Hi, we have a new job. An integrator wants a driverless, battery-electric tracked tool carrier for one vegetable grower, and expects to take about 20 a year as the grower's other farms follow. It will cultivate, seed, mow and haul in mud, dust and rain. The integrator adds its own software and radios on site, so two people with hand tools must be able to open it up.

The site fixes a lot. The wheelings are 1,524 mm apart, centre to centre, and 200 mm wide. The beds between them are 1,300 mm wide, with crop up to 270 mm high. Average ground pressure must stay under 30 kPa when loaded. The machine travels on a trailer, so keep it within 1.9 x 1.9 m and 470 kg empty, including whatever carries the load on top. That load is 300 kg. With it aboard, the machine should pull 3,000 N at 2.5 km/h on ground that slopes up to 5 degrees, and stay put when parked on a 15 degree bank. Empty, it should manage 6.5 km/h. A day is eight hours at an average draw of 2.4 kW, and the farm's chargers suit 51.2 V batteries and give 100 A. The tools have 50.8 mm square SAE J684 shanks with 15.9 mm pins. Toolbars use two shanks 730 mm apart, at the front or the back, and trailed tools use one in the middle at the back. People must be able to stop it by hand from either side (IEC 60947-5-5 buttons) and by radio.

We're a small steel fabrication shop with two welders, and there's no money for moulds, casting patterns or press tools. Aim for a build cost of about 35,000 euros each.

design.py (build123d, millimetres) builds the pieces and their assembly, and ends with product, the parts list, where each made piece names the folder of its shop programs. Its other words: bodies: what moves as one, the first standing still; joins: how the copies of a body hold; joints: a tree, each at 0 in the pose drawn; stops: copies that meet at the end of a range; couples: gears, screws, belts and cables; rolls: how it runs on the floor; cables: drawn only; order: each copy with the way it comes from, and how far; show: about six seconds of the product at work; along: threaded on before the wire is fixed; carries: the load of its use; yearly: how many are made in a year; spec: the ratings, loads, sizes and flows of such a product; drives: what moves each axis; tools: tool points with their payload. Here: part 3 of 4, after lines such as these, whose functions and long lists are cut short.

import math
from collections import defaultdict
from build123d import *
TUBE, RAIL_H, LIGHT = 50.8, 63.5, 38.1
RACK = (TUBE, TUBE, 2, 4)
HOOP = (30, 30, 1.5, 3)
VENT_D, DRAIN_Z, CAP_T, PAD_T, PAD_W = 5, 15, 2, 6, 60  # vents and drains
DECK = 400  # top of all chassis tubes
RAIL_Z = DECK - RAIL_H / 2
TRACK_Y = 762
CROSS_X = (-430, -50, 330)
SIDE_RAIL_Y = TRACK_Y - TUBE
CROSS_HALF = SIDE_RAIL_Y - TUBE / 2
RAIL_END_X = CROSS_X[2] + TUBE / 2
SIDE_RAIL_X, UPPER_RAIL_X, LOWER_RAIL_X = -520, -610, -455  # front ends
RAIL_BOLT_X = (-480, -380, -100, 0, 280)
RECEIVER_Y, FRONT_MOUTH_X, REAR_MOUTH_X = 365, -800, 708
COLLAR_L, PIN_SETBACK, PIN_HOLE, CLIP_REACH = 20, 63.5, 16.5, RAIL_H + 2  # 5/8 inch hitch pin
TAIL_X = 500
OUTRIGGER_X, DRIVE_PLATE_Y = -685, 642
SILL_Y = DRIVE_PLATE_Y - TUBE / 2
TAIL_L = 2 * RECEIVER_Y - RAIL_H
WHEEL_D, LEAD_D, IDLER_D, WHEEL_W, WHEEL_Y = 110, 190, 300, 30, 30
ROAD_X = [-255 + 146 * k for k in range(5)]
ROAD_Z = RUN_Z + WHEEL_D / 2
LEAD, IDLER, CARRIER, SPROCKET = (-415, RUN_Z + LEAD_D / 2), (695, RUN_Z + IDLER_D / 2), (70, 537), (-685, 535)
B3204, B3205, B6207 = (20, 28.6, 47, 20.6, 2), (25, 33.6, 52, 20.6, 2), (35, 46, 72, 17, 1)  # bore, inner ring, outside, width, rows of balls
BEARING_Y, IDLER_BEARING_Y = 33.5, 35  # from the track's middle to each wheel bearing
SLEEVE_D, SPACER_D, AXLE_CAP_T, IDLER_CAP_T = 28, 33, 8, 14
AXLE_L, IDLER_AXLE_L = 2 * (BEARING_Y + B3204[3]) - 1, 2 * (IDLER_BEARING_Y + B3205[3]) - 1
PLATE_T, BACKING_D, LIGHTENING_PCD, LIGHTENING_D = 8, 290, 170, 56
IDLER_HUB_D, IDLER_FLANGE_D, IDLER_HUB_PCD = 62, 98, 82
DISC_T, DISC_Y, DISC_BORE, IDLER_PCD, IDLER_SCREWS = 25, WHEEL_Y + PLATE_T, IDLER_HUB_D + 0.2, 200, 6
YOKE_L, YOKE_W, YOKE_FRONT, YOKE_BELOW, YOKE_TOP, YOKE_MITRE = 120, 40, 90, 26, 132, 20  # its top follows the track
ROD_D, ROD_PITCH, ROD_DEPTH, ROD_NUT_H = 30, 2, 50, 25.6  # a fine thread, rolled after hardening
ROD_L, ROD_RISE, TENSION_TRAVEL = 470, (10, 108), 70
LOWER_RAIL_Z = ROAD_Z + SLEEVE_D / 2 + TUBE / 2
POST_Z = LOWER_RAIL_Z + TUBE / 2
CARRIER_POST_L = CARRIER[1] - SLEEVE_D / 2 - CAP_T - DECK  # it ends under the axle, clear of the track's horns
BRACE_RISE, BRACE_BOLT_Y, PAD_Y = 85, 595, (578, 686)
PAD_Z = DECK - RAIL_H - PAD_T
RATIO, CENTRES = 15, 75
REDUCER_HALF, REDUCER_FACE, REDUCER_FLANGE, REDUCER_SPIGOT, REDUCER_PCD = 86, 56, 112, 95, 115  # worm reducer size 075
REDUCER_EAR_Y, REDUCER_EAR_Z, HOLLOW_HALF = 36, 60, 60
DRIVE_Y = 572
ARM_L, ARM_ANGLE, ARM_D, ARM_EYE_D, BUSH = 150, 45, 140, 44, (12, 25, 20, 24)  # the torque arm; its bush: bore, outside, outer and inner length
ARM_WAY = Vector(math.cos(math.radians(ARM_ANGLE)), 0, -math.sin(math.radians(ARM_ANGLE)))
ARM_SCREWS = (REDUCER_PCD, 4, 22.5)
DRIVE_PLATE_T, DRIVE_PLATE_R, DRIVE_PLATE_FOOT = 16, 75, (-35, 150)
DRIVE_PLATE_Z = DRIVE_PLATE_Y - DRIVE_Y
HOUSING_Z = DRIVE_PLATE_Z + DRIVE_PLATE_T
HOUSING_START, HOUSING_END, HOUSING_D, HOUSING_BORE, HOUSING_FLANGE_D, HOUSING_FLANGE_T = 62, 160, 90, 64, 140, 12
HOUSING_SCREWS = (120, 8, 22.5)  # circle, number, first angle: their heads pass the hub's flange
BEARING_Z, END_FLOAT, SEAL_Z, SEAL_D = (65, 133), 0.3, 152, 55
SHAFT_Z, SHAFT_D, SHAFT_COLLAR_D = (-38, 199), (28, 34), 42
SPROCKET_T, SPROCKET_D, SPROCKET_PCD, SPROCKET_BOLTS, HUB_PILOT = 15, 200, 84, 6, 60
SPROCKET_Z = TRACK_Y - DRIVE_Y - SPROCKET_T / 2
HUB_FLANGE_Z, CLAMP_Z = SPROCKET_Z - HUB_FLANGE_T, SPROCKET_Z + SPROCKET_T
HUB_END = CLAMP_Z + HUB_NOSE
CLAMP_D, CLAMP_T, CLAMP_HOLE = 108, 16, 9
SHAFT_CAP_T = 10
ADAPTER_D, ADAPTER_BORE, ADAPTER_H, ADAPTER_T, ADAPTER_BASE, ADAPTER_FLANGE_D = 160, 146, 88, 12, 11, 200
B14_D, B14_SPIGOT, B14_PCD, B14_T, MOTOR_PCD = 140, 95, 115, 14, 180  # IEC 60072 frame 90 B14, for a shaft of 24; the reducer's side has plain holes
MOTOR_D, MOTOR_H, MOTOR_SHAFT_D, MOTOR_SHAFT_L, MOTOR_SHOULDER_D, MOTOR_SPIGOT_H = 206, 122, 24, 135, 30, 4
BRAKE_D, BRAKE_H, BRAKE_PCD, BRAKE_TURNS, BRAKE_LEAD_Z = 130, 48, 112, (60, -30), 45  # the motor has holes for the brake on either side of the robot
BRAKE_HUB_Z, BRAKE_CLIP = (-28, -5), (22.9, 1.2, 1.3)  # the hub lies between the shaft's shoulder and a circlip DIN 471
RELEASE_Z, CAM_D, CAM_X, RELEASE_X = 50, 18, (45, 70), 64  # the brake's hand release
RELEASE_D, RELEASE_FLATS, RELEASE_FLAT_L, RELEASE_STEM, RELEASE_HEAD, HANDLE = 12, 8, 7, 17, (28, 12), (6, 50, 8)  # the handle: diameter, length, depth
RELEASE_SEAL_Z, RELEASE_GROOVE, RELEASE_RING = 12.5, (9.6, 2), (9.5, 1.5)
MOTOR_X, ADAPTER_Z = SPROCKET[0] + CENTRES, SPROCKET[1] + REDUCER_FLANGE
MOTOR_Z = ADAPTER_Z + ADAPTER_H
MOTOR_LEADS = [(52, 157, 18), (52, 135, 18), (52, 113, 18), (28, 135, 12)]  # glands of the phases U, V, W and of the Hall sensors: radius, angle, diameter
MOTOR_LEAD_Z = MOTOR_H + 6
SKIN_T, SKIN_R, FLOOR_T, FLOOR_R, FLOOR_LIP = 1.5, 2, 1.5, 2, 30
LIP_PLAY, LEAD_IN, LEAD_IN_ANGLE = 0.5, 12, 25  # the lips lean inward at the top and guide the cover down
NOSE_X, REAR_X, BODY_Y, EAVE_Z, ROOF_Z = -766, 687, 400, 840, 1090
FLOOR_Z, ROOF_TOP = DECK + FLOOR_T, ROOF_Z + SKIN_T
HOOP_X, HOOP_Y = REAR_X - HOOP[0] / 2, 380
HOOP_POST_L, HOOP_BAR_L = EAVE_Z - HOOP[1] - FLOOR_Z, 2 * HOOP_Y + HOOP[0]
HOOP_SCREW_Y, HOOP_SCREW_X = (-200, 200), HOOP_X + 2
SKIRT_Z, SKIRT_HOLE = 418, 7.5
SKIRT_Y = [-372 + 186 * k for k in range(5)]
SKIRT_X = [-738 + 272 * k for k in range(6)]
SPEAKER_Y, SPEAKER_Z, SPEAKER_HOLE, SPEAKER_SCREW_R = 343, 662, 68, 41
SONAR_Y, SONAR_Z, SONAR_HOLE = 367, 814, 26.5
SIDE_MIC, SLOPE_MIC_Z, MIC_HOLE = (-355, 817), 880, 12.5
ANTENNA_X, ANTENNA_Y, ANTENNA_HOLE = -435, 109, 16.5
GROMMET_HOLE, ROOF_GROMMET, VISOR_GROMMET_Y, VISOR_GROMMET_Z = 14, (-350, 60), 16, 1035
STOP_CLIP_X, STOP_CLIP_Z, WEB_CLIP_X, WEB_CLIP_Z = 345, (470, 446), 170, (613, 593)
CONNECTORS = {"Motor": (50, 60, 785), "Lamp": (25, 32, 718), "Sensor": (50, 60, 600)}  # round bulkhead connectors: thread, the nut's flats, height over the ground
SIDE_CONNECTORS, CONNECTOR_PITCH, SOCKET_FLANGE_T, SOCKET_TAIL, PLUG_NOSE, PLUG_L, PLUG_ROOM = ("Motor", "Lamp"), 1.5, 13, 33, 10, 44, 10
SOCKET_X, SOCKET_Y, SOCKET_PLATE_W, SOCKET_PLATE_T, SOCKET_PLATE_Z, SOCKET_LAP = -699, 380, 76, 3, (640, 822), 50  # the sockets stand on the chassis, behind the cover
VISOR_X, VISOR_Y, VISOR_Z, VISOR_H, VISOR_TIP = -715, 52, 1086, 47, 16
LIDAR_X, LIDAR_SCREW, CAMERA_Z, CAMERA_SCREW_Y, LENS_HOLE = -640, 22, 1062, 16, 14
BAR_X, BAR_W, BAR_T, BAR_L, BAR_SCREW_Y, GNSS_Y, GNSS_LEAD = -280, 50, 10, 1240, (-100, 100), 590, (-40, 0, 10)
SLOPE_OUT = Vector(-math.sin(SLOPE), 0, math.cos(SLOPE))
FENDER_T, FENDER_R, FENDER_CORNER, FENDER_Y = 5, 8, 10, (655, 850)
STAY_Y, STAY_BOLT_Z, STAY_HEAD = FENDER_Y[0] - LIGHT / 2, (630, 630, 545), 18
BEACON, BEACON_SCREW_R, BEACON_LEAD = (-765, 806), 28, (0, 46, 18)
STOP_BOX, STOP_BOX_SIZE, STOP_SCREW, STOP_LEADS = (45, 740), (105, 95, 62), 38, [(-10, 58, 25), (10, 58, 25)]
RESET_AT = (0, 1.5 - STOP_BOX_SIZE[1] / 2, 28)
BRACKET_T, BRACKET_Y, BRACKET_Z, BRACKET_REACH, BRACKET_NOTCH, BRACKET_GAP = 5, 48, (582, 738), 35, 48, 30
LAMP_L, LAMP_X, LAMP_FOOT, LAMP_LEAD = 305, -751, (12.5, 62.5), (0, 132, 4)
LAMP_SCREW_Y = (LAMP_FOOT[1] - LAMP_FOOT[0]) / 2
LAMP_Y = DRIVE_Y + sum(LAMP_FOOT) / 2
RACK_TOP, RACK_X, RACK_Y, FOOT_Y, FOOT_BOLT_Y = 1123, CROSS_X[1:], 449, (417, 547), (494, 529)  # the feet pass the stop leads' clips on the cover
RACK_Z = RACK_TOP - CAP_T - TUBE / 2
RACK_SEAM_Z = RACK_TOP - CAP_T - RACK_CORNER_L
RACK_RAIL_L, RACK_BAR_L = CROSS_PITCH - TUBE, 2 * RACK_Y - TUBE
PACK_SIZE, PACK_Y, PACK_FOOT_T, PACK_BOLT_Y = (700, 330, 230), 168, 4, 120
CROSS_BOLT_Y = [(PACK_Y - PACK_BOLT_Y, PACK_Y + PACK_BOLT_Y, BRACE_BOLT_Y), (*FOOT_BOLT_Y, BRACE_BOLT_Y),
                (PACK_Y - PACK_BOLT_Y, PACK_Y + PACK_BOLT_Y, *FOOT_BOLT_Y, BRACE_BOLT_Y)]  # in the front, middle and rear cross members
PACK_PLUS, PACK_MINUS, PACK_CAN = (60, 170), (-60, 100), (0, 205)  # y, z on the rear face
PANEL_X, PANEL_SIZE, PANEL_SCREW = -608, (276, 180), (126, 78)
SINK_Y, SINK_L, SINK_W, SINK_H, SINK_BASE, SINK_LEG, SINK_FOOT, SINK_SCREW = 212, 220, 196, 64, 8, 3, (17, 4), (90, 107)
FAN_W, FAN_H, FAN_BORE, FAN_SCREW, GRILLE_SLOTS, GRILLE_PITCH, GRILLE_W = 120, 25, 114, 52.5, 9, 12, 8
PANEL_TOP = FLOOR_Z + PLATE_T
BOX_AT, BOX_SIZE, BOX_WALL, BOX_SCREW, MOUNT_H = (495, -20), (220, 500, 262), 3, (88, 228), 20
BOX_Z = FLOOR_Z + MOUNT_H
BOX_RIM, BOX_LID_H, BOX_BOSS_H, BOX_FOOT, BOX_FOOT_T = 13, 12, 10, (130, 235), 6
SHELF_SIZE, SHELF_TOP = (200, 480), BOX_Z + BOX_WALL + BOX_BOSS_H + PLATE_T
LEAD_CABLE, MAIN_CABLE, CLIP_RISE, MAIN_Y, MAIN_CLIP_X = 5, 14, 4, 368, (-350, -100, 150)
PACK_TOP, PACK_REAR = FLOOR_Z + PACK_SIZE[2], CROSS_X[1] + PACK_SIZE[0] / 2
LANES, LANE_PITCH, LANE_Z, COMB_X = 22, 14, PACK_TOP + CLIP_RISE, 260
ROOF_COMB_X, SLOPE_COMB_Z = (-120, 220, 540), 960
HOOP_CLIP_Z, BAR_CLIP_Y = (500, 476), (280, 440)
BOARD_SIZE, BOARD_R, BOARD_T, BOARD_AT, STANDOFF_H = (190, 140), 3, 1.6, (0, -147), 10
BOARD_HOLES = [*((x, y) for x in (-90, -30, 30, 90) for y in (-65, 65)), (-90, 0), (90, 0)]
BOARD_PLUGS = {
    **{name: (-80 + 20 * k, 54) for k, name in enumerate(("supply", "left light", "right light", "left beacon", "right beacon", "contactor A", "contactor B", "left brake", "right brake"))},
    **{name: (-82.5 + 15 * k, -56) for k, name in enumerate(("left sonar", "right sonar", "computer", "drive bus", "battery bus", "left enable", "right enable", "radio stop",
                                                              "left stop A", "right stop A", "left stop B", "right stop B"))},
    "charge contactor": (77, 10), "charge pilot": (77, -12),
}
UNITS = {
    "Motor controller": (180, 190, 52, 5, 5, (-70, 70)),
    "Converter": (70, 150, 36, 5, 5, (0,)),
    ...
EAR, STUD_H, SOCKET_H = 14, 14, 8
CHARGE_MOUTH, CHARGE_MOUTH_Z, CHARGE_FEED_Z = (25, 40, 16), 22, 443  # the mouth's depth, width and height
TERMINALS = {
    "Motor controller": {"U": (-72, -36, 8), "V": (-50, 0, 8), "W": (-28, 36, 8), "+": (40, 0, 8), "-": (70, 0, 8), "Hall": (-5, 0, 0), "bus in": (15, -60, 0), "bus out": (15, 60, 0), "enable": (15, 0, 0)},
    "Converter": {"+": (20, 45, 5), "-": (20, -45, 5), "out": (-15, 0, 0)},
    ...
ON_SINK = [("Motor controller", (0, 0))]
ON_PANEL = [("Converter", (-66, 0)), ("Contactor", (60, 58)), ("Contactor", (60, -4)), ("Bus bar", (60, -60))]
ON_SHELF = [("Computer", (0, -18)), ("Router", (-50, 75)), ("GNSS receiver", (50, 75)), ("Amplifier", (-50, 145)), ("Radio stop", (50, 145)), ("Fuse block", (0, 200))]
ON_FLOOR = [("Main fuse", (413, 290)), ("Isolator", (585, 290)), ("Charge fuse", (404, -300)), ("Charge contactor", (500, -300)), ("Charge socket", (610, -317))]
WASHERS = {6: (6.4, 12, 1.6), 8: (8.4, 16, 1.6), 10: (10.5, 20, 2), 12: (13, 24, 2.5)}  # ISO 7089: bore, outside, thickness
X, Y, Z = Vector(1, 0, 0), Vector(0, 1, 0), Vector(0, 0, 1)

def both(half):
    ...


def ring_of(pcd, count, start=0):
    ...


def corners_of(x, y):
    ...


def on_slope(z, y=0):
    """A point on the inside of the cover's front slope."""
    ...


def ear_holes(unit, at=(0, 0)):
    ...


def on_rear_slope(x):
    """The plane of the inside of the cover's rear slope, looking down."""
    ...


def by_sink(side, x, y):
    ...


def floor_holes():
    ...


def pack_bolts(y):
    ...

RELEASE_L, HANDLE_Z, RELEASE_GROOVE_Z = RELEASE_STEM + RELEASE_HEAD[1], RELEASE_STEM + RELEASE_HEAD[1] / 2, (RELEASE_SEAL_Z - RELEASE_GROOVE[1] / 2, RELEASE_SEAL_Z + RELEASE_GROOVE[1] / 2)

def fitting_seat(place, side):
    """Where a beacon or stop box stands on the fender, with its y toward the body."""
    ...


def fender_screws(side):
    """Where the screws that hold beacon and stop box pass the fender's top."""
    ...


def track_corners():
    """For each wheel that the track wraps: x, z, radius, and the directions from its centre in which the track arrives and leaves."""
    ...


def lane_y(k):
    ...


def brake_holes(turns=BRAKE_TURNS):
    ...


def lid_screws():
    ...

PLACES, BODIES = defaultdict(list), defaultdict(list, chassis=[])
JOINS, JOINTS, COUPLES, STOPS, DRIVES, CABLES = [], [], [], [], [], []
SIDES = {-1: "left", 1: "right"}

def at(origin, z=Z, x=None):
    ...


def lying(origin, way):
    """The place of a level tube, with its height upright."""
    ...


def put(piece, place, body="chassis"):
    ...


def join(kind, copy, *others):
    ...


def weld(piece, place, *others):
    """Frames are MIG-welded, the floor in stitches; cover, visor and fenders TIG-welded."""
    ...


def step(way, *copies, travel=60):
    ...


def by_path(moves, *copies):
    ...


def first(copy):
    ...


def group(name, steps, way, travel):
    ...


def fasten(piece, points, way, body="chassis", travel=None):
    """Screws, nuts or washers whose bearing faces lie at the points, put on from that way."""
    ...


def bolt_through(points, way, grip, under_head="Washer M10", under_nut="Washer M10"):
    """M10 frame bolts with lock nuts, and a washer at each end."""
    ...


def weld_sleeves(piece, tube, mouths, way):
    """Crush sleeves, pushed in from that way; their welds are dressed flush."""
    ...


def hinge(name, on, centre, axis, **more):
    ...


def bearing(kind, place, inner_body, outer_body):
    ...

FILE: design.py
def build_chassis():
    cross = [put(name, lying((x, -CROSS_HALF, RAIL_Z), Y)) for name, x in zip(("Cross member", "Middle cross member", "Rear cross member"), CROSS_X)]
    rails = [[weld("Middle rail", lying((CROSS_X[k] + TUBE / 2, y, RAIL_Z), X), cross[k], cross[k + 1]) for y in both(RECEIVER_Y)] for k in (0, 1)]
    front = [weld("Front receiver", lying((FRONT_MOUTH_X, y, RAIL_Z), X), cross[0]) for y in both(RECEIVER_Y)]
    rear = [weld("Rear receiver", lying((REAR_MOUTH_X, y, RAIL_Z), -X), cross[2]) for y in both(RECEIVER_Y)]
    tail = weld("Tail member", lying((TAIL_X, -TAIL_L / 2, RAIL_Z), Y), *rear)
    centre = weld("Centre receiver", lying((REAR_MOUTH_X, 0, RAIL_Z), -X), tail)
    steps = [first(cross[1]), step(-X, *rails[0]), step(X, *rails[1]), step(-X, cross[0]), step(X, cross[2]), step(-X, *front), step(X, *rear), step(Z, tail, travel=80), step(X, centre)]
    steps += [weld_sleeves("Frame sleeve", cross[k], [(x, side * y, DECK) for side in SIDES for y in CROSS_BOLT_Y[k]], Z) for k, x in enumerate(CROSS_X)]
    for way, tubes, x, ys in ((X, front, FRONT_MOUTH_X, both(RECEIVER_Y)), (-X, [*rear, centre], REAR_MOUTH_X, (*both(RECEIVER_Y), 0))):
        steps.append(step(-way, *(weld("Receiver collar", lying((x, y, RAIL_Z), way), mouth) for mouth, y in zip(tubes, ys))))
    for side, mouth in zip(SIDES, front):
        out = Y * side
        rail = weld("Side rail", lying((SIDE_RAIL_X, side * SIDE_RAIL_Y, RAIL_Z), X), *cross)
        outrigger = weld("Outrigger", lying((OUTRIGGER_X, side * (RECEIVER_Y + RAIL_H / 2), RAIL_Z), out), mouth)
        sill = weld("Sill", lying((OUTRIGGER_X + TUBE / 2, side * SILL_Y, RAIL_Z), X), outrigger, cross[0])
        stays = [weld("Rear fender stay" if k == 2 else "Fender stay", at((x, side * STAY_Y, DECK), Z, X * -side), cross[k]) for k, x in enumerate(CROSS_X)]
        plate = weld("Drive plate", at((SPROCKET[0], side * (DRIVE_PLATE_Y + DRIVE_PLATE_T / 2) + DRIVE_PLATE_T / 2, SPROCKET[1]), -Y), outrigger, sill)
        caps = [weld("Rail cap", lying((x, side * SIDE_RAIL_Y, RAIL_Z), way), rail) for x, way in ((SIDE_RAIL_X, -X), (RAIL_END_X, X))]
        steps += [step(out, outrigger), step(Z, sill, travel=80), step(out, plate), step(out, rail), step(-X, caps[0]), step(X, caps[1]), step(Z, *stays)]
        steps.append(weld_sleeves("Rail sleeve", rail, [(x, side * (SIDE_RAIL_Y + TUBE / 2), RAIL_Z) for x in RAIL_BOLT_X], out))
        steps += [weld_sleeves("Stay sleeve", tube, [(x, side * FENDER_Y[0], z)], out) for tube, x, z in zip(stays, CROSS_X, STAY_BOLT_Z)]
    floor = weld("Floor", Location(), *cross, *front, *rear, tail)
    nuts = []
    for points, way in (([(x, y, DECK) for x, y in floor_holes()], -Z), ([(NOSE_X + FLOOR_T, y, SKIRT_Z) for y in SKIRT_Y], X), *(([(x, side * (BODY_Y - LIP_PLAY - FLOOR_T), SKIRT_Z) for x in SKIRT_X], Y * -side) for side in SIDES)):
        nuts.append(step(way, *(join("press", put("Clinch nut", at(p, way)), floor) for p in points), travel=12))
    steps += group("floor", [first(floor), *nuts], Z, 60)
    posts = [weld("Hoop post", at((HOOP_X, side * HOOP_Y, FLOOR_Z), Z, X * side), floor) for side in SIDES]
    bar = weld("Hoop bar", lying((HOOP_X, -HOOP_BAR_L / 2, EAVE_Z - HOOP[1] / 2), Y), *posts)
    for side in SIDES:
        post = weld("Socket post", at((SOCKET_X, side * (SOCKET_Y - HOOP[1] / 2), FLOOR_Z), Z, X * side), floor)
        steps += [step(Z, post), step(Y * side, weld("Socket plate", at((SOCKET_X, side * SOCKET_Y, 0), Y * side, X * -side), post))]
    return [*steps, step(Z, *posts), step(Z, bar), weld_sleeves("Hoop sleeve", bar, [(HOOP_SCREW_X, y, EAVE_Z) for y in HOOP_SCREW_Y], Z)]


def hub_steps(wheel, clip, rings, mouth):
    """The bearing is pressed against the wheel's shoulder, and a circlip shuts it in."""
    return [first(wheel), step(mouth, *rings, travel=35), step(mouth, join("snap", clip, join("press", wheel, rings[1])), travel=15)]


def twin_wheels(piece, name, centre, side, runners, cap="Axle cap"):
    """Two wheels, each on a double-row bearing, clamped to the ends of a sleeve by a fixed axle."""
    steps = [step(Y * side, put("Axle", at(centre - Y * AXLE_L / 2, Y)), travel=AXLE_L + 10)]
    for way, where in ((Y * side, "outer"), (Y * -side, "inner")):
        body, face = f"{SIDES[side]} {name} {where}", centre + way * (BEARING_Y + B3204[3])
        wheel, rings = put(piece, at(centre + way * WHEEL_Y, way), body), bearing(3204, at(centre + way * BEARING_Y, way), "chassis", body)
        hinge(body, "chassis", centre + way * (WHEEL_Y + WHEEL_W / 2), -Y)
        runners.append((body, wheel))
        steps += [*group(body, hub_steps(wheel, put("Circlip", at(face, way), body), rings, way), way, 40), fasten(cap, [face], way), fasten("Axle bolt, thread lock", [face + way * AXLE_CAP_T], way)]
    return steps


def build_idler(side, runners, post):
    """The yoke with its discs and rods. Backing off the rear nuts lets it slide forward and slacken the track."""
    slide, centre = f"{SIDES[side]} tensioner", Vector(IDLER[0], side * TRACK_Y, IDLER[1])
    yoke = put("Idler yoke", at(centre), slide)
    mouths = [centre + Vector(-YOKE_FRONT, 0, rise) for rise in ROD_RISE]
    rods = [put("Tension rod", at(p + X * ROD_DEPTH, X), slide) for p in mouths]
    steps = [first(yoke), step(-X, *rods), fasten("Tension nut", mouths, -X, slide, ROD_L)]
    turns, nuts = 360 * TENSION_TRAVEL / ROD_PITCH, {}
    for where, p in zip(("lower", "upper"), mouths):
        body, seat = f"{SIDES[side]} {where} tension nut", Vector(CROSS_X[2] + LIGHT / 2, p.Y, p.Z)
        nuts[body] = put("Tension nut", at(seat, X), body)
        JOINTS.append({"name": body, "type": "screw", "on": slide, "moves": body, "at": seat, "axis": X, "pitch": ROD_PITCH, "range": [0, turns], "holds_by": [nuts[body], post]})
    steps += [step(-X, *nuts.values(), travel=260), step(Y, put("Idler axle", at(centre - Y * IDLER_AXLE_L / 2, Y), slide), travel=IDLER_AXLE_L)]
    for way, where in ((Y * side, "outer"), (Y * -side, "inner")):
        body, place, face = f"{SIDES[side]} idler {where}", at(centre + way * DISC_Y, way), centre + way * (IDLER_BEARING_Y + B3205[3])
        hub, disc, rings = put("Idler hub", at(centre, way), body), put("Idler disc", place, body), bearing(3205, at(centre + way * IDLER_BEARING_Y, way), slide, body)
        ring = lambda pcd, z: [Plane(place).from_local_coords((x, y, z)) for x, y in ring_of(pcd, IDLER_SCREWS)]
        screws = ring(IDLER_PCD, DISC_T)
        hinge(body, slide, centre + way * (DISC_Y + DISC_T / 2), -Y)
        runners.append((body, disc))
        steps += [fasten("Idler spacer", [centre + way * YOKE_W / 2], way, slide, 45),
                  *group(body, [*hub_steps(hub, put("Idler circlip", at(face, way), body), rings, way), step(way, put("Backing plate", place * Pos(0, 0, -PLATE_T), body)),
                                fasten("Hub screw, thread lock", ring(IDLER_HUB_PCD, 0), way, body, 45), step(way, disc),
                                fasten("Disc sleeve", [p - way * DISC_T for p in screws], way, body, 30), fasten("Washer M6", screws, way, body),
                                fasten("Disc screw, thread lock", [p + way * WASHERS[6][2] for p in screws], way, body)], way, 45),
                  fasten("Idler cap", [face], way, slide), fasten("Idler bolt, thread lock", [face + way * IDLER_CAP_T], way, slide)]
    # The front nuts turn too, to lock the tension. The stops are wherever the nuts are set, and the track ends the way back
    locks = fasten("Tension nut", [(CROSS_X[2] - LIGHT / 2, p.Y, p.Z) for p in mouths], -X, slide, 165)
    JOINTS.append({"name": slide, "type": "slide", "on": "chassis", "moves": slide, "at": centre, "axis": X, "range": [-TENSION_TRAVEL, 0], "after": dict.fromkeys(nuts, turns), "holds_by": [locks["put"][0], post]})
    STOPS.extend([{"joint": slide, "at": 0, "between": [locks["put"][0], post]}, {"joint": slide, "at": -TENSION_TRAVEL, "between": [next(iter(nuts.values())), post]}])
    return [*group(slide, steps, X, 220), locks]


def build_track_frame(side, runners):
    y, out = side * TRACK_Y, Y * side
    lower = put("Lower rail", lying((LOWER_RAIL_X, y, LOWER_RAIL_Z), X))
    posts = [weld("Rear post" if k == 2 else "Frame post", at((x, y, POST_Z), Z, X * -side), lower) for k, x in enumerate(CROSS_X)]
    upper = weld("Upper rail", lying((SIDE_RAIL_X, y, RAIL_Z), X), *posts)
    nose = weld("Rail nose", lying((UPPER_RAIL_X, y, RAIL_Z), X), upper)
    carrier = weld("Carrier post", at((CARRIER[0], y, DECK), Z, X * -side), upper)
    top = weld("Post cap", at((CARRIER[0], y, DECK + CARRIER_POST_L)), carrier)
    braces = [weld("Brace", at((x, y - side * TUBE / 2, PAD_Z - BRACE_RISE), Z - out, -Z - out), post) for x, post in zip(CROSS_X, posts)]
    pads = [weld("Brace pad", at((x, side * PAD_Y[0], PAD_Z), Z, X * side), brace) for x, brace in zip(CROSS_X, braces)]
    sleeve = lambda x, z, tube: weld("Axle sleeve", at((x, y - BEARING_Y, z), Y), tube)
    heads = [Vector(x, y + side * TUBE / 2, RAIL_Z) for x in RAIL_BOLT_X]
    steps = [first(lower), step(Z, *posts), step(Z, upper), step(-X, nose), weld_sleeves("Rail sleeve", upper, heads, out),
             weld_sleeves("Rod sleeve", posts[2], [(CROSS_X[2] + LIGHT / 2, y, IDLER[1] + rise) for rise in ROD_RISE], X), step(Z, carrier), step(Z, top), step(-out, *braces), step(Z, *pads, travel=10),
             step(-Z, *(sleeve(x, ROAD_Z, lower) for x in ROAD_X)), step(out, sleeve(*LEAD, lower), travel=80), step(Z, sleeve(*CARRIER, top))]
    for way, rail, upper_x, lower_x in ((-X, nose, UPPER_RAIL_X, LOWER_RAIL_X), (X, upper, RAIL_END_X, RAIL_END_X)):
        steps.append(step(way, weld("Rail cap", lying((upper_x, y, RAIL_Z), way), rail), weld("Post cap", lying((lower_x, y, LOWER_RAIL_Z), way), lower)))
    for k, x in enumerate(ROAD_X):
        steps += twin_wheels("Road wheel", f"road wheel {k + 1}", Vector(x, y, ROAD_Z), side, runners)
    steps += twin_wheels("Road wheel", "carrier roller", Vector(CARRIER[0], y, CARRIER[1]), side, runners)
    steps += twin_wheels("Leading roller", "leading roller", Vector(LEAD[0], y, LEAD[1]), side, runners, "Roller cap")
    steps += build_idler(side, runners, posts[2])
    seats = [p - out * 2 * TUBE for p in heads]
    return [*group(f"{SIDES[side]} track frame", steps, out, 260), fasten("Washer M12", heads, out), fasten("Rail bolt", [p + out * WASHERS[12][2] for p in heads], out),
            fasten("Washer M12", seats, -out, travel=28), fasten("Lock nut M12", [p - out * WASHERS[12][2] for p in seats], -out, travel=24.5),
            *bolt_through([(x, side * BRACE_BOLT_Y, DECK) for x in CROSS_X], Z, RAIL_H + PAD_T, under_nut="Thick washer M10")]


def on_face(place, points, z):
    return [Plane(place).from_local_coords((x, y, z)) for x, y in points]

def build_motor(side, top):
    """The adapter on the reducer's flange; the motor with its brake in it; the brake's gland and hand release through its wall."""
    rotor, release, seat = f"{SIDES[side]} motor", f"{SIDES[side]} brake release", top + Z * ADAPTER_H
    place, hung, lever = at(seat), at(seat - Z * MOTOR_SPIGOT_H, -Z), at(top + Vector(RELEASE_X, 0, RELEASE_Z), X, -Z)
    motor = put("Motor stator", place * Rot(0, 0, 90 * (side > 0))), put("Motor rotor", place, rotor)  # each motor is turned so that its leads face the body
    brake = put("Brake magnet", hung), put("Brake disc", hung, rotor), put("Brake cam", lever, release)
    keys, clip = (put("Brake key", place, rotor), put("Motor key", place, rotor)), put("Brake circlip", at(seat + Z * BRAKE_HUB_Z[0], -Z), rotor)
    join("press", motor[1], *keys)
    spindle, handle = put("Release spindle", lever, release), put("Release handle", lever * at((RELEASE_HEAD[0] / 2 - HANDLE[2], 0, HANDLE_Z), X), release)
    hinge(rotor, "chassis", top, Z)
    hinge(release, "chassis", lever.position, X * -side, range=[0, 90], holds_by=[brake[2], brake[0]])
    flange, nuts = on_face(place, ring_of(MOTOR_PCD, 4, 45), -ADAPTER_T), on_face(at(top), ring_of(B14_PCD, 4, 45), -B14_T)
    return motor, [
        step(Z, put("Motor adapter", at(top))),  # the reducer's case leaves no room for a screw under its flange, so the nuts slide in there from the sides
        *(step(way, *(put("Flange nut M8", at(p, -Z)) for p in pair), travel=45) for way, pair in ((Y, nuts[:2]), (-Y, nuts[2:]))),
        fasten("Adapter screw, thread lock", [p + Z * (B14_T + ADAPTER_BASE) for p in nuts], Z, travel=120),
        *group(rotor, [{"put": list(motor)}, step(X, keys[0], travel=15), step(-Z, *brake, travel=140), fasten("Brake screw, thread lock", on_face(hung, brake_holes(BRAKE_TURNS[:1]), BRAKE_H), -Z),
                       step(-Z, join("snap", clip, motor[1]), travel=120), step(X, keys[1], travel=15)], Z, 150),
        fasten("Brake gland", [top + Vector(-ADAPTER_D / 2, 0, BRAKE_LEAD_Z)], -X),
        *group(release, [first(spindle), step(-Z, join("press", handle, spindle), travel=15), step(-X, put("Release seal", lever * Pos(0, 0, RELEASE_SEAL_Z), release), travel=20)], X, 30),
        # the spindle turns the loose motor until the cam's slot is in line; only then is the motor screwed down
        *(by_path([-Z * 32, way * 80], *(put("Motor screw, thread lock", at(p, -Z)) for p in pair)) for way, pair in ((Y, flange[:2]), (-Y, flange[2:]))),
        fasten("Release screw, thread lock", [lever.position + X * RELEASE_L], X, release)]


def build_drive(side, runners):
    """Bearings, shaft and sprocket on the drive plate; then reducer, motor and brake on the shaft's inner end; then the track."""
    drive, rotor, out = f"{SIDES[side]} drive", f"{SIDES[side]} motor", Y * side
    centre = Vector(SPROCKET[0], side * DRIVE_Y, SPROCKET[1])
    arrive = track_corners()[0][3]
    gullet = Vector(math.cos(arrive), 0, math.sin(arrive))  # the shaft stands so that the sprocket's gullets take the track's drive bars
    shaft_place, housing_place, arm_place = at(centre, out, gullet), at(centre, out, Z), at(centre + out * REDUCER_FACE, out, ARM_WAY)
    housing, shaft = put("Bearing housing", housing_place), put("Drive shaft", shaft_place, drive)
    rings = [bearing(6207, shaft_place * Pos(0, 0, z), drive, "chassis") for z in BEARING_Z]
    seal = put("Shaft seal", shaft_place * Pos(0, 0, SEAL_Z))
    join("press", housing, rings[0][1], rings[1][1], seal)
    keys, hub = (put("Reducer key", shaft_place, drive), put("Hub key", shaft_place, drive)), put("Sprocket hub", shaft_place, drive)
    join("press", shaft, rings[0][0], rings[1][0], *keys, hub)
    # The unit is built on the bench. For the hub, the shaft stands on its collar under the press, so that no force passes the balls
    steps = group(f"{SIDES[side]} bearing unit", [first(housing), step(-out, *rings[0], travel=30), step(out, put("Bearing spacer", shaft_place, drive), travel=90), step(out, *rings[1], travel=40),
                                                 step(-out, shaft, travel=150), step(gullet, keys[0]), by_path([gullet * 8, out * 60], keys[1]), step(out, seal), step(out, hub),
                                                 fasten("Shaft cap", [centre + out * (HUB_END - SHAFT_CAP_T)], out, drive), fasten("Shaft screw, thread lock", [centre + out * HUB_END], out, drive)], out, 150)
    steps.append(fasten("Housing screw, thread lock", on_face(housing_place, ring_of(*HOUSING_SCREWS), HOUSING_Z + HOUSING_FLANGE_T), out))
    sprocket, bolts = put("Sprocket", shaft_place * Pos(0, 0, SPROCKET_Z), drive), ring_of(SPROCKET_PCD, SPROCKET_BOLTS)
    steps += [step(out, sprocket, travel=35), step(out, put("Sprocket clamp", shaft_place * Pos(0, 0, CLAMP_Z), drive), travel=20),
              fasten("Sprocket bolt, thread lock", on_face(shaft_place, bolts, CLAMP_Z + CLAMP_T), out, drive)]
    case, wheel, worm = put("Reducer housing", at(centre)), put("Worm wheel", shaft_place, drive), put("Worm", at(centre + X * CENTRES), rotor)
    arm, eye = put("Torque arm", arm_place), centre + ARM_WAY * ARM_L + out * (DRIVE_PLATE_Z - BUSH[3])
    bush = join("press", put("Arm bush", at(eye + out * BUSH[3] / 2, out)), arm)
    steps += [{"group": f"{SIDES[side]} reducer", "steps": [{"put": [case, wheel, worm]}, *group(f"{SIDES[side]} torque arm", [first(arm), step(out, bush, travel=25)], out, 25),
                                                           fasten("Arm screw, thread lock", on_face(arm_place, ring_of(*ARM_SCREWS), PLATE_T), out)]},
              by_path([-out * (DRIVE_PLATE_Z - SHAFT_Z[0] - 5), Z * 300], f"@{SIDES[side]} reducer"),
              fasten("Shaft cap", [centre - out * HOLLOW_HALF], -out, drive), fasten("Reducer screw, thread lock", [centre - out * (HOLLOW_HALF + SHAFT_CAP_T)], -out, drive),
              fasten("Washer M12", [eye], -out), fasten("Arm bolt, thread lock", [eye - out * WASHERS[12][2]], -out)]
    motor, motor_steps = build_motor(side, Vector(MOTOR_X, side * DRIVE_Y, ADAPTER_Z))
    track = put("Track", at((0, side * TRACK_Y, 0), -Y))
    hinge(drive, "chassis", centre + out * (TRACK_Y - DRIVE_Y), -Y)
    COUPLES.append({"follows": rotor, "drive": drive, "ratio": RATIO, "between": [worm, wheel], "unit": True})
    COUPLES.extend({"follows": body, "drive": drive, "between": [copy, sprocket], "belt": track} for body, copy in runners)
    # 16 N m rated and 26.5 peak at 3,120 rpm, through 15:1 at 88%: 7.5 km/h. The reducer is catalogued for about 280 N m at 500 rpm, 235 at 900, 200 at 1,400 and 150 at 2,800,
    # and the controllers hold the current to that curve: the rated torque is there up to 3 km/h, and the peak for seconds from rest. A working day asks 1.2 kW a side.
    DRIVES.append({"joint": drive, "by": list(motor), "rated": 210, "peak": 350, "speed": 1250, "brake": True})
    return [*steps, *motor_steps, {"put": [track], "in_place": "wound"}]  # an endless track, levered on over the slackened idler


def build_fender(side):
    out, plate = Y * side, put(f"{SIDES[side].title()} fender", Location())
    web = weld("Fender web", at((0, side * (FENDER_Y[0] + FENDER_T / 2) + FENDER_T / 2, 0), -Y), plate)
    beacon, box = fitting_seat(BEACON, side), fitting_seat(STOP_BOX, side)
    up = beacon.z_dir
    steps = group(f"{SIDES[side]} fender", [
        first(plate), step(-Z, web), step(up, put("Beacon base", beacon.location), put("Beacon lens", beacon.location)),
        step(up, put("Stop box", box.location), put("Stop button", box.offset(STOP_BOX_SIZE[2]).location), put("Reset button", box.location * at(RESET_AT, -Y))),
        step(-up, *(put("Fitting screw, nylon patch", at(p - up * FENDER_T, -up, Y)) for p in fender_screws(side)), travel=22)], out, 300)
    heads = [Vector(x, side * (FENDER_Y[0] - LIGHT), z) for x, z in zip(CROSS_X, STAY_BOLT_Z)]
    seats = [p + out * (LIGHT + FENDER_T) for p in heads]
    steps += [fasten("Fender bolt", heads, -out), fasten("Washer M8", seats, out, travel=13), fasten("Lock nut M8", [p + out * WASHERS[8][2] for p in seats], out, travel=12),
              clips("Cable clip", [(WEB_CLIP_X, side * FENDER_Y[0], z) for z in WEB_CLIP_Z], -out, X, web)]
    face, lamp = SPROCKET[0] - REDUCER_HALF, at((LAMP_X, side * LAMP_Y, BRACKET_Z[1]))
    steps += group(f"{SIDES[side]} lamp", [first(put("Lamp bracket", at((face, side * DRIVE_Y, 0)))), step(Z, put("Light bar", lamp), put("Light reflector", lamp)),
                                          fasten("Fitting screw, nylon patch", [(LAMP_X, side * DRIVE_Y + y, BRACKET_Z[1] - BRACKET_T) for y in both(LAMP_SCREW_Y)], -Z)], -X, 120)
    return [*steps, fasten("Bracket bolt, thread lock", [(face - BRACKET_T, side * DRIVE_Y + y, SPROCKET[1] + REDUCER_EAR_Z) for y in both(REDUCER_EAR_Y)], -X)]


UNIT_AT = defaultdict(list)


def mount_units(units, origin, screw):
    steps = []
    for name, (x, y) in units:
        UNIT_AT[name].append(Vector(origin) + Vector(x, y))
        steps += [step(Z, put(name, at(UNIT_AT[name][-1])), travel=30), fasten(screw, [UNIT_AT[name][-1] + Vector(*p, UNITS[name][3]) for p in ear_holes(name)], Z)]
    return steps


def clips(piece, points, way, along, base):
    """Cable clips and combs."""
    return step(way, *(join("glue", put(piece, at(p, way, along)), base) for p in points), travel=20)


def socket_steps(kind, point, way, wall):
    """A socket whose flange lies on a wall at the point, and its nut behind the wall."""
    return [fasten(f"{kind} socket", [point], way, travel=SOCKET_TAIL + 2), fasten(f"Socket nut M{CONNECTORS[kind][0]}", [point - way * wall], -way, travel=SOCKET_TAIL)]


def side_socket(kind, side):
    return Vector(SOCKET_X, side * (SOCKET_Y + SOCKET_PLATE_T), CONNECTORS[kind][2])


BOX_SOCKET = Vector(BOX_AT[0] + BOX_SIZE[0] / 2, 0, CONNECTORS["Sensor"][2])


def build_electrics():
    steps = [clips("Main cable clip", [(x, y, FLOOR_Z) for x in MAIN_CLIP_X for y in both(MAIN_Y)], Z, X, "Floor-1")]
    steps += [clips("Cable clip", [(HOOP_X, side * (HOOP_Y - HOOP[0] / 2), z) for z in HOOP_CLIP_Z], Y * -side, X, f"Hoop post-{k}") for k, side in enumerate(SIDES, 1)]
    for side in SIDES:
        pack = put("Battery pack", at((CROSS_X[1], side * PACK_Y, FLOOR_Z)))
        steps += [step(Z, pack, travel=500), *bolt_through([(*p, FLOOR_Z + PACK_FOOT_T) for p in pack_bolts(side * PACK_Y)], Z, PACK_FOOT_T + FLOOR_T + RAIL_H),
                  clips("Loom comb", [(COMB_X, 0, PACK_TOP)], Z, X * side, pack), clips("Main cable clip", [(PACK_REAR, side * PACK_Y, CHARGE_FEED_Z)], X, Y, pack)]
        foot = Vector(PANEL_X, side * SINK_Y, FLOOR_Z)
        steps += [step(Z, put("Fan", at(foot))), fasten("Sensor screw, nylon patch", [(*p, DECK) for p in by_sink(side, FAN_SCREW, FAN_SCREW)], -Z),
                  *group(f"{SIDES[side]} heat sink", [first(put("Heat sink", at(foot))), *mount_units(ON_SINK, foot + Z * SINK_H, "Unit screw, nylon patch")], Z, 500),
                  fasten("Holder screw, nylon patch", [(*p, FLOOR_Z + SINK_FOOT[1]) for p in by_sink(side, *SINK_SCREW)], Z)]
    steps += [fitting for side in SIDES for kind in SIDE_CONNECTORS for fitting in socket_steps(kind, side_socket(kind, side), Y * side, SOCKET_PLATE_T)]
    steps += group("power panel", [first(put("Power panel", at((PANEL_X, 0, FLOOR_Z)))), *mount_units(ON_PANEL, (PANEL_X, 0, PANEL_TOP), "Unit screw, nylon patch")], Z, 500)
    steps += [fasten("Plate screw, nylon patch", [(PANEL_X + x, y, PANEL_TOP) for x, y in corners_of(*PANEL_SCREW)], Z), *mount_units(ON_FLOOR, (0, 0, FLOOR_Z), "Holder screw, nylon patch")]
    mouth = UNIT_AT["Charge socket"][0] + Vector(UNITS["Charge socket"][0] / 2, 0, CHARGE_MOUTH_Z)
    steps.append(step(X, join("press", put("Charge cap", at(mouth, X)), "Charge socket-1"), travel=15))
    feet, board = [Vector(BOX_AT) + Vector(p) for p in corners_of(*BOX_FOOT)], Vector(*BOX_AT, SHELF_TOP) + Vector(BOARD_AT)
    steps.append(fasten("Rubber mount", [p + Z * FLOOR_Z for p in feet], Z))
    box = put("Electronics box", at((*BOX_AT, BOX_Z)))
    steps += group("electronics box", [first(box), step(-X, join("snap", put("Box entry plate", at((BOX_AT[0] - BOX_SIZE[0] / 2 + BOX_WALL, 0, LANE_Z), -X)), box), travel=15)], Z, 250)
    steps.append(fasten("Holder screw, nylon patch", [p + Z * (BOX_Z + BOX_FOOT_T) for p in feet], Z))
    steps += group("mounting plate", [
        first(put("Mounting plate", at((*BOX_AT, SHELF_TOP - PLATE_T)))), *mount_units(ON_SHELF, (*BOX_AT, SHELF_TOP), "Module screw, nylon patch"), fasten("Standoff", [board + Vector(p) for p in BOARD_HOLES], Z),
        step(Z, put("Control board", at(board + Z * STANDOFF_H))), fasten("Board screw, nylon patch", [board + Vector(*p, STANDOFF_H + BOARD_T) for p in BOARD_HOLES], Z)], Z, 280)
    lid = Vector(*BOX_AT, BOX_Z + BOX_SIZE[2])
    return [*steps, fasten("Plate screw, nylon patch", [Vector(*BOX_AT, SHELF_TOP) + Vector(p) for p in corners_of(*BOX_SCREW)], Z), *socket_steps("Sensor", BOX_SOCKET, X, BOX_WALL),
            step(Z, put("Box lid", at(lid)), travel=30), fasten("Module screw, nylon patch", [lid + Vector(*p, BOX_WALL) for p in lid_screws()], Z)]


def build_cover():
    """It lifts off with its own sensors and their leads, once five plugs are drawn and the stop leads are taken out of their clips."""
    spine = put("Cover spine", Location())
    walls = {side: weld(f"{name.title()} cover side", Location(), spine) for side, name in SIDES.items()}
    steps = [first(spine), *(step(Y * side, wall) for side, wall in walls.items()), step(SLOPE_OUT, weld("Visor", Location(), spine))]

    def through_skin(piece, nut, points, way):
        return [fasten(piece, [Vector(p) + way * SKIN_T for p in points], way, travel=40), fasten(nut, points, -way)]

    for side, wall in walls.items():
        out, down = Y * side, on_rear_slope(0)
        steps += [*through_skin("Microphone", "Microphone nut", [(SIDE_MIC[0], side * BODY_Y, SIDE_MIC[1])], out),
                  clips("Cable clip", [(STOP_CLIP_X, side * (BODY_Y + SKIN_T), z) for z in STOP_CLIP_Z], out, X, wall),
                  clips("Loom comb", [on_rear_slope(x).origin for x in ROOF_COMB_X], down.z_dir, down.x_dir * side, spine),
                  clips("Loom comb", [on_slope(SLOPE_COMB_Z)], -SLOPE_OUT, SLOPE_OUT.cross(Y) * side, spine)]
    steps += through_skin("Microphone", "Microphone nut", [on_slope(SLOPE_MIC_Z)], SLOPE_OUT)
    steps += through_skin("Sonar", "Sonar nut", [(NOSE_X, y, SONAR_Z) for y in both(SONAR_Y)], -X)
    steps += through_skin("Rod antenna", "Antenna nut", [(ANTENNA_X, y, ROOF_Z) for y in both(ANTENNA_Y)], Z)
    steps += through_skin("Stub antenna", "Antenna nut", [(ANTENNA_X, 0, ROOF_Z)], Z)
    steps += [step(-X, *(put("Loudspeaker", at((NOSE_X - SKIN_T, y, SPEAKER_Z), -X, Z)) for y in both(SPEAKER_Y))),
              fasten("Sensor screw, nylon patch", [(NOSE_X, y, SPEAKER_Z + z) for y, z in corners_of(SPEAKER_Y, SPEAKER_SCREW_R)], X)]
    for points, way in (([on_slope(VISOR_GROMMET_Z, y) for y in both(VISOR_GROMMET_Y)], SLOPE_OUT), ([(ROOF_GROMMET[0], y, ROOF_Z) for y in both(ROOF_GROMMET[1])], Z)):
        steps.append(step(way, *(join("snap", put("Grommet", at(p, way)), spine) for p in points), travel=12))
    lidar = at((LIDAR_X, 0, VISOR_Z), -Z)
    steps += [by_path([-Z * 25, -X * 40, -Z * 28, -X * 150], put("Lidar base", lidar), put("Lidar window", lidar)),
              fasten("Sensor screw, nylon patch", [(LIDAR_X + x, y, VISOR_Z + SKIN_T) for x, y in corners_of(LIDAR_SCREW, LIDAR_SCREW)], Z),
              by_path([X * 10, -Z * 50, -X * 150], put("Camera", at((VISOR_X, 0, CAMERA_Z), X, Z))), fasten("Sensor screw, nylon patch", [(VISOR_X - SKIN_T, y, CAMERA_Z) for y in both(CAMERA_SCREW_Y)], -X),
              step(Z, put("Antenna bar", at((BAR_X, 0, ROOF_TOP)))), fasten("Bar screw", [(BAR_X, y, ROOF_TOP + BAR_T) for y in BAR_SCREW_Y], Z), fasten("Lock nut M6", [(BAR_X, y, ROOF_Z) for y in BAR_SCREW_Y], -Z),
              fasten("GNSS antenna", [(BAR_X, y, ROOF_TOP + BAR_T) for y in both(GNSS_Y)], Z), fasten("Antenna bolt", [(BAR_X, y, ROOF_TOP) for y in both(GNSS_Y)], -Z, travel=35),
              clips("Cable clip", [(BAR_X, side * y, ROOF_TOP) for side in SIDES for y in BAR_CLIP_Y], -Z, Y, "Antenna bar-1")]
    return [*group("cover", steps, Z, 600), fasten("Cover screw, nylon patch", [(NOSE_X - SKIN_T, y, SKIRT_Z) for y in SKIRT_Y], -X),
            *(fasten("Cover screw, nylon patch", [(x, side * (BODY_Y + SKIN_T), SKIRT_Z) for x in SKIRT_X], Y * side) for side in SIDES),
            fasten("Hoop screw", [(HOOP_SCREW_X, y, EAVE_Z + SKIN_T) for y in HOOP_SCREW_Y], Z), fasten("Lock nut M6", [(HOOP_SCREW_X, y, EAVE_Z - HOOP[1]) for y in HOOP_SCREW_Y], -Z),
            *(fasten(f"{kind} plug", [side_socket(kind, side) + Y * side * SOCKET_FLANGE_T], Y * side) for side in SIDES for kind in SIDE_CONNECTORS),
            fasten("Sensor plug", [BOX_SOCKET + X * SOCKET_FLANGE_T], X)]


def build_rack():
    """The accessory frame stands on the middle and rear cross members. The hitch pins wait in the outer rear receivers for a tool."""
    front_x, rear_x = RACK_X
    rear_bar = put("Rack bar", lying((rear_x, -RACK_BAR_L / 2, RACK_Z), Y))
    rear = [weld("Rack rear corner", at((rear_x, y, RACK_SEAM_Z), Z, -Y), rear_bar) for y in both(RACK_Y)]
    rails = [weld("Rack rail", lying((front_x + TUBE / 2, y, RACK_Z), X), corner) for y, corner in zip(both(RACK_Y), rear)]
    front = [weld("Rack front corner", at((front_x, y, RACK_SEAM_Z)), rail) for y, rail in zip(both(RACK_Y), rails)]
    front_bar = weld("Rack bar", lying((front_x, -RACK_BAR_L / 2, RACK_Z), Y), *front)
    spots, corners = [(x, side) for x in RACK_X for side in SIDES], front + rear
    posts = [weld("Rack post", at((x, side * RACK_Y, DECK + PAD_T), Z, X * side), corner) for (x, side), corner in zip(spots, corners)]
    feet = [weld("Rack foot", at((x, side * FOOT_Y[0], DECK), Z, X * side), post) for (x, side), post in zip(spots, posts)]
    stays = [Vector(rear_x + TUBE / 2, y, RACK_Z) for y in both(RACK_Y)]
    nuts = [weld("Weld nut", at(p - X * RACK[2], -X), corner) for p, corner in zip(stays, rear)]
    tops = [weld("Post cap", at((x, side * RACK_Y, RACK_TOP - CAP_T)), corner) for (x, side), corner in zip(spots, corners)]
    steps = group("accessory frame", [
        first(rear_bar), step(-Y, rear[0]), step(Y, rear[1]), step(Z, *nuts), step(-X, *rails), step(-X, *front), step(Z, front_bar, travel=80), step(-Z, *posts),
        step(-Z, *feet), step(Z, *tops), fasten("Washer M10", stays, X), fasten("Stay bolt, nylon patch", [p + X * WASHERS[10][2] for p in stays], X)], Z, 900)
    steps += bolt_through([(x, side * y, DECK + PAD_T) for x, side in spots for y in FOOT_BOLT_Y], Z, PAD_T + RAIL_H, under_head="Thick washer M10")
    for side in SIDES:
        place = at((REAR_MOUTH_X - PIN_SETBACK, side * (RECEIVER_Y + RAIL_H / 2), RAIL_Z), Y * side, -Z)
        body = f"{SIDES[side]} hitch pin"
        pin, clip = put("Hitch pin", place, body), put("Hairpin clip", place * Pos(0, 0, -CLIP_REACH) * Rot(0, 180, 0), body)
        hinge(body, "chassis", place.position, Y, slack=True)
        steps += [step(Y * side, pin, travel=90), step(Z, join("snap", clip, pin), travel=45)]
    return steps


ORDER = build_chassis()
for side in SIDES:
    runners = []
    ORDER += build_track_frame(side, runners) + build_drive(side, runners) + build_fender(side)
ORDER += build_electrics() + build_cover() + build_rack()

# ================================================================ wiring
# 51.2 V, 240 A rated and 410 A peak (motors 88%, controllers 97%): both packs in parallel -> main fuse (325 A, time-lag) -> isolator -> contactors A and B in series -> two motor controllers,
#   and back by the bus bar (70 mm2 for 125 C; 35 to each controller). Each controller feeds its motor by three phase leads (35 mm2) and reads its Hall encoder, through the motor plug in the side wall;
#   it takes its orders by CAN from the control board, and gives torque only while its enable lead is live.
# Charging, 100 A: isolator (70 mm2) -> charge fuse -> charge contactor -> charge socket, and back to the packs' minus (25 mm2). A bridge between the pilot contacts of the charger's plug feeds that contactor's
#   coil (0.35 A) from the board, or from the charger's own 12 V if the packs have shut down. So the socket is dead without a plug, and with one the mirror contact holds stop loop A open.
# 12 V, 30 A: the converter, fed behind the isolator -> fuse block -> control board (14 A), computer (2.5 A), router (0.5 A), amplifier (1.7 A) and two fans (0.5 A each).
#   The board switches two light bars (3 A each), two beacons (0.5 A each), two brakes (2.5 A each) and two contactor coils (0.6 A each), each behind a fuse of its own; lights, beacons and brakes through the lamp plugs.
#   Stop loops A and B each run through both stop buttons and the radio stop, and hold one of two force-guided relays in series. The first feeds contactor A; both together feed contactor B, the brakes and the enable leads.
#   The coils of brakes and contactors are clamped at 27 V, so that their current is gone in about 0.04 s; the board's switches open with the loops, ahead of the relays.
#   The board watches both loops, both relays, the contactors' mirror contacts, the charge pilot and the brakes' hand releases, and arms again only on a reset button, whose cores run in the lead of loop B.
# 5 V, 0.5 A: the board's regulator -> two sonars. Lidar, camera and GNSS receiver are fed by the computer, microphones and loudspeakers by the amplifier, antennas by their radios; all through the sensor plug on the box.
# The CAN bus ends in a resistor on the board and in one in the second motor controller.
def cable(d, finish, *corners):
    """A cable along straight runs, with its corners rounded to four diameters where there is room."""
    points = [Vector(c) for c in corners]
    ways, runs = [(b - a).normalized() for a, b in zip(points, points[1:])], [(b - a).length for a, b in zip(points, points[1:])]
    wants = [0, *(4 * d * math.tan(math.radians(a.get_angle(b)) / 2) for a, b in zip(ways, ways[1:])), 0]
    through = [(points[0], ways[0])]
    for k in range(1, len(ways)):
        back = wants[k] * min(1, *(runs[j] / (wants[j] + wants[j + 1] + 1e-9) for j in (k - 1, k)))
        through += [(points[k] - ways[k - 1] * back, ways[k - 1]), (points[k] + ways[k] * back, ways[k])]
    through.append((points[-1], ways[-1]))
    kept = [*(a for a, b in zip(through, through[1:]) if (b[0] - a[0]).length > 0.2), through[-1]]
    CABLES.append({"d": d, "finish": finish, "through": [["chassis", p, way] for p, way in kept]})


def terminal(unit, name, k=0):
    """The top of a stud or socket."""
    x, y, stud = TERMINALS[unit][name]
    return UNIT_AT[unit][k] + Vector(x, y, UNITS[unit][2] + (STUD_H if stud else SOCKET_H))


def plug(name):
    return Vector(*BOX_AT, SHELF_TOP + STANDOFF_H + BOARD_T) + Vector(BOARD_AT) + Vector(BOARD_PLUGS[name])


def raised(point, z):
    return Vector(point.X, point.Y, z)


def bridge(d, finish, a, b, z):
    """Up from one terminal, across at the height z, and down onto the other."""
    cable(d, finish, a, raised(a, z), raised(b, z), b)


RED, YELLOW, GREEN, BLUE, SHEATH = "red plastic", "#cfc63a plastic", "#1d7a55 plastic", "#2a62b8 plastic", "black rubber"
LOOM, COVER_LOOM = [], []  # cables that enter the electronics box, from the chassis and from the cover: their corners up to the loom, and the terminal in the box


def pack_stud(side, pole):
    return Vector(PACK_REAR + 6 + MAIN_CABLE / 2, side * PACK_Y + pole[0], FLOOR_Z + pole[1])


def wire_power():
    plus, minus = [pack_stud(side, PACK_PLUS) for side in SIDES], [pack_stud(side, PACK_MINUS) for side in SIDES]
    cable(MAIN_CABLE, RED, plus[0] + Y * 5, plus[1] - Y * 5)
    cable(MAIN_CABLE, SHEATH, minus[0] + Y * 5, minus[1] - Y * 5)
    fuse_in, fuse_out, isolator = terminal("Main fuse", "in"), terminal("Main fuse", "out"), UNIT_AT["Isolator"][0] + Z * 38
    cable(MAIN_CABLE, RED, plus[1] + Y * 5, (plus[1].X, 292, plus[1].Z), (fuse_in.X, fuse_in.Y + 8, 535), fuse_in)
    cable(MAIN_CABLE, RED, fuse_out + Vector(4, 0, -3), isolator + Vector(-30 - STUD_H, 18, 0))
    live, dead, switched, common = terminal("Contactor", "front"), terminal("Bus bar", "in"), terminal("Contactor", "front", 1), terminal("Bus bar", "out")
    low = FLOOR_Z + CLIP_RISE + MAIN_CABLE / 2
    along_floor = lambda side, end: [(220, side * MAIN_Y, low), (-400, side * MAIN_Y, low), (-465, side * 350, 612), raised(end, 612), end]
    cable(MAIN_CABLE, RED, isolator + Vector(-5, 39, 0), (500, 345, 430), (400, MAIN_Y, low), *along_floor(1, live))
    cable(MAIN_CABLE, SHEATH, minus[0] - Y * 5, (minus[0].X, -MAIN_Y - 6, minus[0].Z), *along_floor(-1, dead))
    cable(MAIN_CABLE, RED, terminal("Contactor", "rear") - Z * 3, terminal("Contactor", "rear", 1) - Z * 3)
    for k in (0, 1):
        bridge(10, RED, switched, terminal("Motor controller", "+", k), 590)
        bridge(10, SHEATH, common, terminal("Motor controller", "-", k), 568)
    bridge(4, RED, live, terminal("Converter", "+"), 520)
    bridge(4, SHEATH, dead, terminal("Converter", "-"), 485)
    start, end, behind = isolator + Vector(-4, 39, 3), terminal("Charge fuse", "in") + Vector(-4, 0, -3), PACK_REAR + CLIP_RISE + MAIN_CABLE / 2
    cable(MAIN_CABLE, RED, start, (500, start.Y, 475), (behind, start.Y, 475), (behind, 205, CHARGE_FEED_Z), (behind, end.Y, CHARGE_FEED_Z), end)
    bridge(9, RED, terminal("Charge fuse", "out"), terminal("Charge contactor", "in"), 505)
    bridge(9, RED, terminal("Charge contactor", "out"), terminal("Charge socket", "+"), 505)
    end = terminal("Charge socket", "-")
    cable(9, SHEATH, minus[0] + X * 7, minus[0] + X * 41, (minus[0].X + 41, end.Y, minus[0].Z), raised(end, minus[0].Z), end)
    for start, name, z in ((terminal("Charge contactor", "coil"), "charge contactor", 560), (terminal("Charge socket", "pilot"), "charge pilot", 572)):
        LOOM.append(([start, raised(start, z), Vector(340, start.Y, z + 30)], plug(name)))
    bridge(LEAD_CABLE, SHEATH, terminal("Motor controller", "bus out", 0), terminal("Motor controller", "bus in", 1), 552)
    bus = [Vector(PACK_REAR + SOCKET_H, side * PACK_Y + y, FLOOR_Z + PACK_CAN[1]) for side in SIDES for y in both(20)]
    cable(LEAD_CABLE, SHEATH, bus[1], bus[1] + X * 22, bus[2] + X * 22, bus[2])
    LOOM.append(([bus[0], bus[0] + X * 30], plug("battery bus")))
    supply = [(terminal("Converter", "out") + Y * y, terminal("Fuse block", "in") + Y * y) for y in both(3)]  # plus and return
    coils = [(terminal("Contactor", "coil", k), plug(f"contactor {channel}")) for k, channel in enumerate("AB")]
    enables = [(terminal("Motor controller", "enable", k), plug(f"{name} enable")) for k, name in enumerate(SIDES.values())]
    for start, end in ((terminal("Motor controller", "bus in"), plug("drive bus")), *coils, *enables, *supply):
        LOOM.append(([start, raised(start, LANE_Z)], end))
    for side, name in SIDES.items():
        start = Vector(PANEL_X + FAN_W / 2, side * SINK_Y, FLOOR_Z + FAN_H / 2)
        LOOM.append(([start, start + X * 68, raised(start + X * 68, LANE_Z)], terminal("Fuse block", f"{name} fan")))


def side_ways(kind, side, ways):
    """For each lead through a connector in the side wall: where it enters the plug, and where it leaves the socket."""
    points = [side_socket(kind, side) + Vector(x, 0, z) for x, z in ways]
    return [(p + Y * side * (SOCKET_FLANGE_T + PLUG_L), p - Y * side * SOCKET_TAIL) for p in points]

def wire_side(side):
    name, k, out = SIDES[side], side > 0, Y * side
    mirrored = lambda *corners: [Vector(x, side * y, z) for x, y, z in corners]
    for (r, angle, _), (entry, tail), d, finish, port, loop in zip(MOTOR_LEADS, side_ways("Motor", side, [(-16, 0), (-5, 0), (6, 0), (16, 0)]), (10, 10, 10, 6), (YELLOW, GREEN, BLUE, SHEATH), ("U", "V", "W", "Hall"), (50, 44, 38, 26)):
        x, y = ring_of(2 * r, 1, angle)[0]
        start, end, fall = Vector(MOTOR_X + x, side * (DRIVE_Y - y), MOTOR_Z + MOTOR_LEAD_Z), terminal("Motor controller", port, k), entry + out * 36
        cable(d, finish, start, start + Z * loop, raised(fall, start.Z + loop), fall, entry)
        cable(d, finish, tail, tail - out * 50, raised(end, 660), end)
    lamp, beacon = Vector(LAMP_X, side * (LAMP_Y - LAMP_LEAD[1]), BRACKET_Z[1] + LAMP_LEAD[2]), fitting_seat(BEACON, side).from_local_coords(BEACON_LEAD)
    brake = Vector(MOTOR_X - BRAKE_D / 2, side * DRIVE_Y, ADAPTER_Z + BRAKE_LEAD_Z)
    routes = {"light": [lamp, lamp - Z * 20], "beacon": [beacon, beacon - out * 30, *mirrored((-724, 660, 716), (-722, 530, 716))], "brake": [brake, brake - X * 62, brake - X * 62 - out * 50]}
    for (load, route), (entry, tail) in zip(routes.items(), side_ways("Lamp", side, [(-6, 4), (6, 4), (0, -6)])):
        cable(LEAD_CABLE, SHEATH, *route, entry + out * 37.5, entry)
        turn = tail - out * (20 + (SOCKET_X - tail.X) + 6)
        LOOM.append(([tail, turn, turn + X * 150], plug(f"{name} {load}")))
    rise = CLIP_RISE + LEAD_CABLE / 2
    web, wall, post = FENDER_Y[0] - rise, BODY_Y + SKIN_T + rise, HOOP_Y - HOOP[0] / 2 - rise
    glands = sorted((fitting_seat(STOP_BOX, side).from_local_coords(tip) for tip in STOP_LEADS), key=lambda p: -p.X)
    for channel, start, high, z, turn in zip("AB", glands, WEB_CLIP_Z, STOP_CLIP_Z, HOOP_CLIP_Z):  # they cross from the fender to the cover between the accessory frame's posts
        route = mirrored((start.X, 635, start.Z), (start.X + 50, web, high), (WEB_CLIP_X + 35, web, high), (STOP_CLIP_X - 60, wall, z), (STOP_CLIP_X + 20, wall, z), (530, wall, z - 12), (REAR_X + 22, wall, z),
                         (REAR_X + 22, post, turn), (620, post, turn), (335, 340, turn + 115))
        LOOM.append(([start, *route], plug(f"{name} stop {channel}")))
    sonar, speaker = Vector(NOSE_X + 20 - SKIN_T, side * SONAR_Y, SONAR_Z), Vector(NOSE_X + 28, side * (SPEAKER_Y - 20), SPEAKER_Z)
    COVER_LOOM.append(([sonar, sonar + X * 18, sonar + X * 18 - out * 200], plug(f"{name} sonar")))
    COVER_LOOM.append(([speaker, speaker - out * 200], terminal("Amplifier", f"{name} speaker")))
    for start, way, end in ((Vector(SIDE_MIC[0], side * (BODY_Y - 16 + SKIN_T), SIDE_MIC[1]), -out, terminal("Amplifier", f"{name} mic")),
                            (Vector(ANTENNA_X, side * ANTENNA_Y, ROOF_TOP - 14), -Z, terminal("Radio stop", "antenna") if k else terminal("Router", "Wi-Fi"))):
        COVER_LOOM.append(([start, start + way * 30], end))
    start, grommet, under = Vector(BAR_X, side * GNSS_Y, ROOF_TOP + BAR_T) + Vector(GNSS_LEAD), Vector(ROOF_GROMMET[0], side * ROOF_GROMMET[1], ROOF_Z), ROOF_TOP - rise
    route = mirrored((BAR_X - 62, 545, under), (BAR_X, 490, under), (BAR_X, 240, under), (BAR_X - 50, 190, under))
    COVER_LOOM.append(([start, start - X * 22, *route, grommet + Z * 40, grommet - Z * 28], terminal("GNSS receiver", name)))
    grommet = on_slope(VISOR_GROMMET_Z, side * VISOR_GROMMET_Y)
    route = [(LIDAR_X + 30, grommet.Y, VISOR_Z - 20)] if k else [(VISOR_X + 18, -22, CAMERA_Z), (VISOR_X + 18, -42, CAMERA_Z), (LIDAR_X + 40, -42, CAMERA_Z + 4)]
    COVER_LOOM.append(([*route, grommet + SLOPE_OUT * 40, grommet - SLOPE_OUT * 30], terminal("Computer", "lidar" if k else "camera")))


def wire_cover():
    """The cover's leads run in combs under its slopes, and end in one plug that is reached through the open rear."""
    for start, way, end in ((on_slope(SLOPE_MIC_Z) - SLOPE_OUT * (16 - SKIN_T), -SLOPE_OUT, terminal("Amplifier", "front mic")), (Vector(ANTENNA_X, 0, ROOF_TOP - 14), -Z, terminal("Router", "LTE"))):
        COVER_LOOM.append(([start, start + way * 20], end))
    up, count = Y.cross(SLOPE_OUT), len(COVER_LOOM)
    for k, (route, end) in enumerate(sorted(COVER_LOOM, key=lambda run: run[0][-1].Y)):
        y, row = lane_y(k + (LANES - count) // 2), 1 - 2 * (k % 2)
        comb = on_slope(SLOPE_COMB_Z, y) - SLOPE_OUT * CLIP_RISE
        climb = [comb - up * 25, comb + up * 25] if route[-1].Z < SLOPE_COMB_Z and route[-1].X < comb.X else []
        roof = [on_rear_slope(x).offset(CLIP_RISE).origin + Y * y for x in (ROOF_COMB_X[0] - 40, ROOF_COMB_X[-1] + 40)]
        way = BOX_SOCKET + Vector(0, (k - (count - 1) / 2) * 3, 5 * row)
        entry, tail = way + X * (SOCKET_FLANGE_T + PLUG_L), way - X * SOCKET_TAIL
        turn = entry + X * (27 - 5 * row)
        cable(LEAD_CABLE, SHEATH, *route, *climb, *roof, turn + Z * 110, turn, entry)
        cable(LEAD_CABLE, SHEATH, tail, tail - X * 30, raised(end, 565), end)


def wire_box():
    """The chassis' leads run over the packs through the combs."""
    for k, (route, end) in enumerate(sorted(LOOM, key=lambda run: run[0][-1].Y)):
        lane = Vector(0, lane_y(k), LANE_Z)
        gather = [lane + X * 348] if route[-1].X > 0 else [lane - X * 425]
        cable(LEAD_CABLE, SHEATH, *route, *gather, lane + X * max(end.X - 20, 418), raised(end, 555), end)
    for port, end in (("board", plug("supply")), ("computer", terminal("Computer", "supply")), ("router", terminal("Router", "supply")), ("amplifier", terminal("Amplifier", "supply"))):
        bridge(8 if port == "board" else LEAD_CABLE, SHEATH, terminal("Fuse block", port), end, 542)
    for port, end in (("board", plug("computer")), ("router", terminal("Router", "computer")), ("GNSS", terminal("GNSS receiver", "computer")), ("audio", terminal("Amplifier", "computer"))):
        bridge(4, SHEATH, terminal("Computer", port), end, 532)
    bridge(LEAD_CABLE, SHEATH, terminal("Radio stop", "board"), plug("radio stop"), 552)


wire_power()
for side in SIDES:
    wire_side(side)
wire_cover()
wire_box()


def copies(name, piece):
    return [place * piece for place in PLACES[name]]
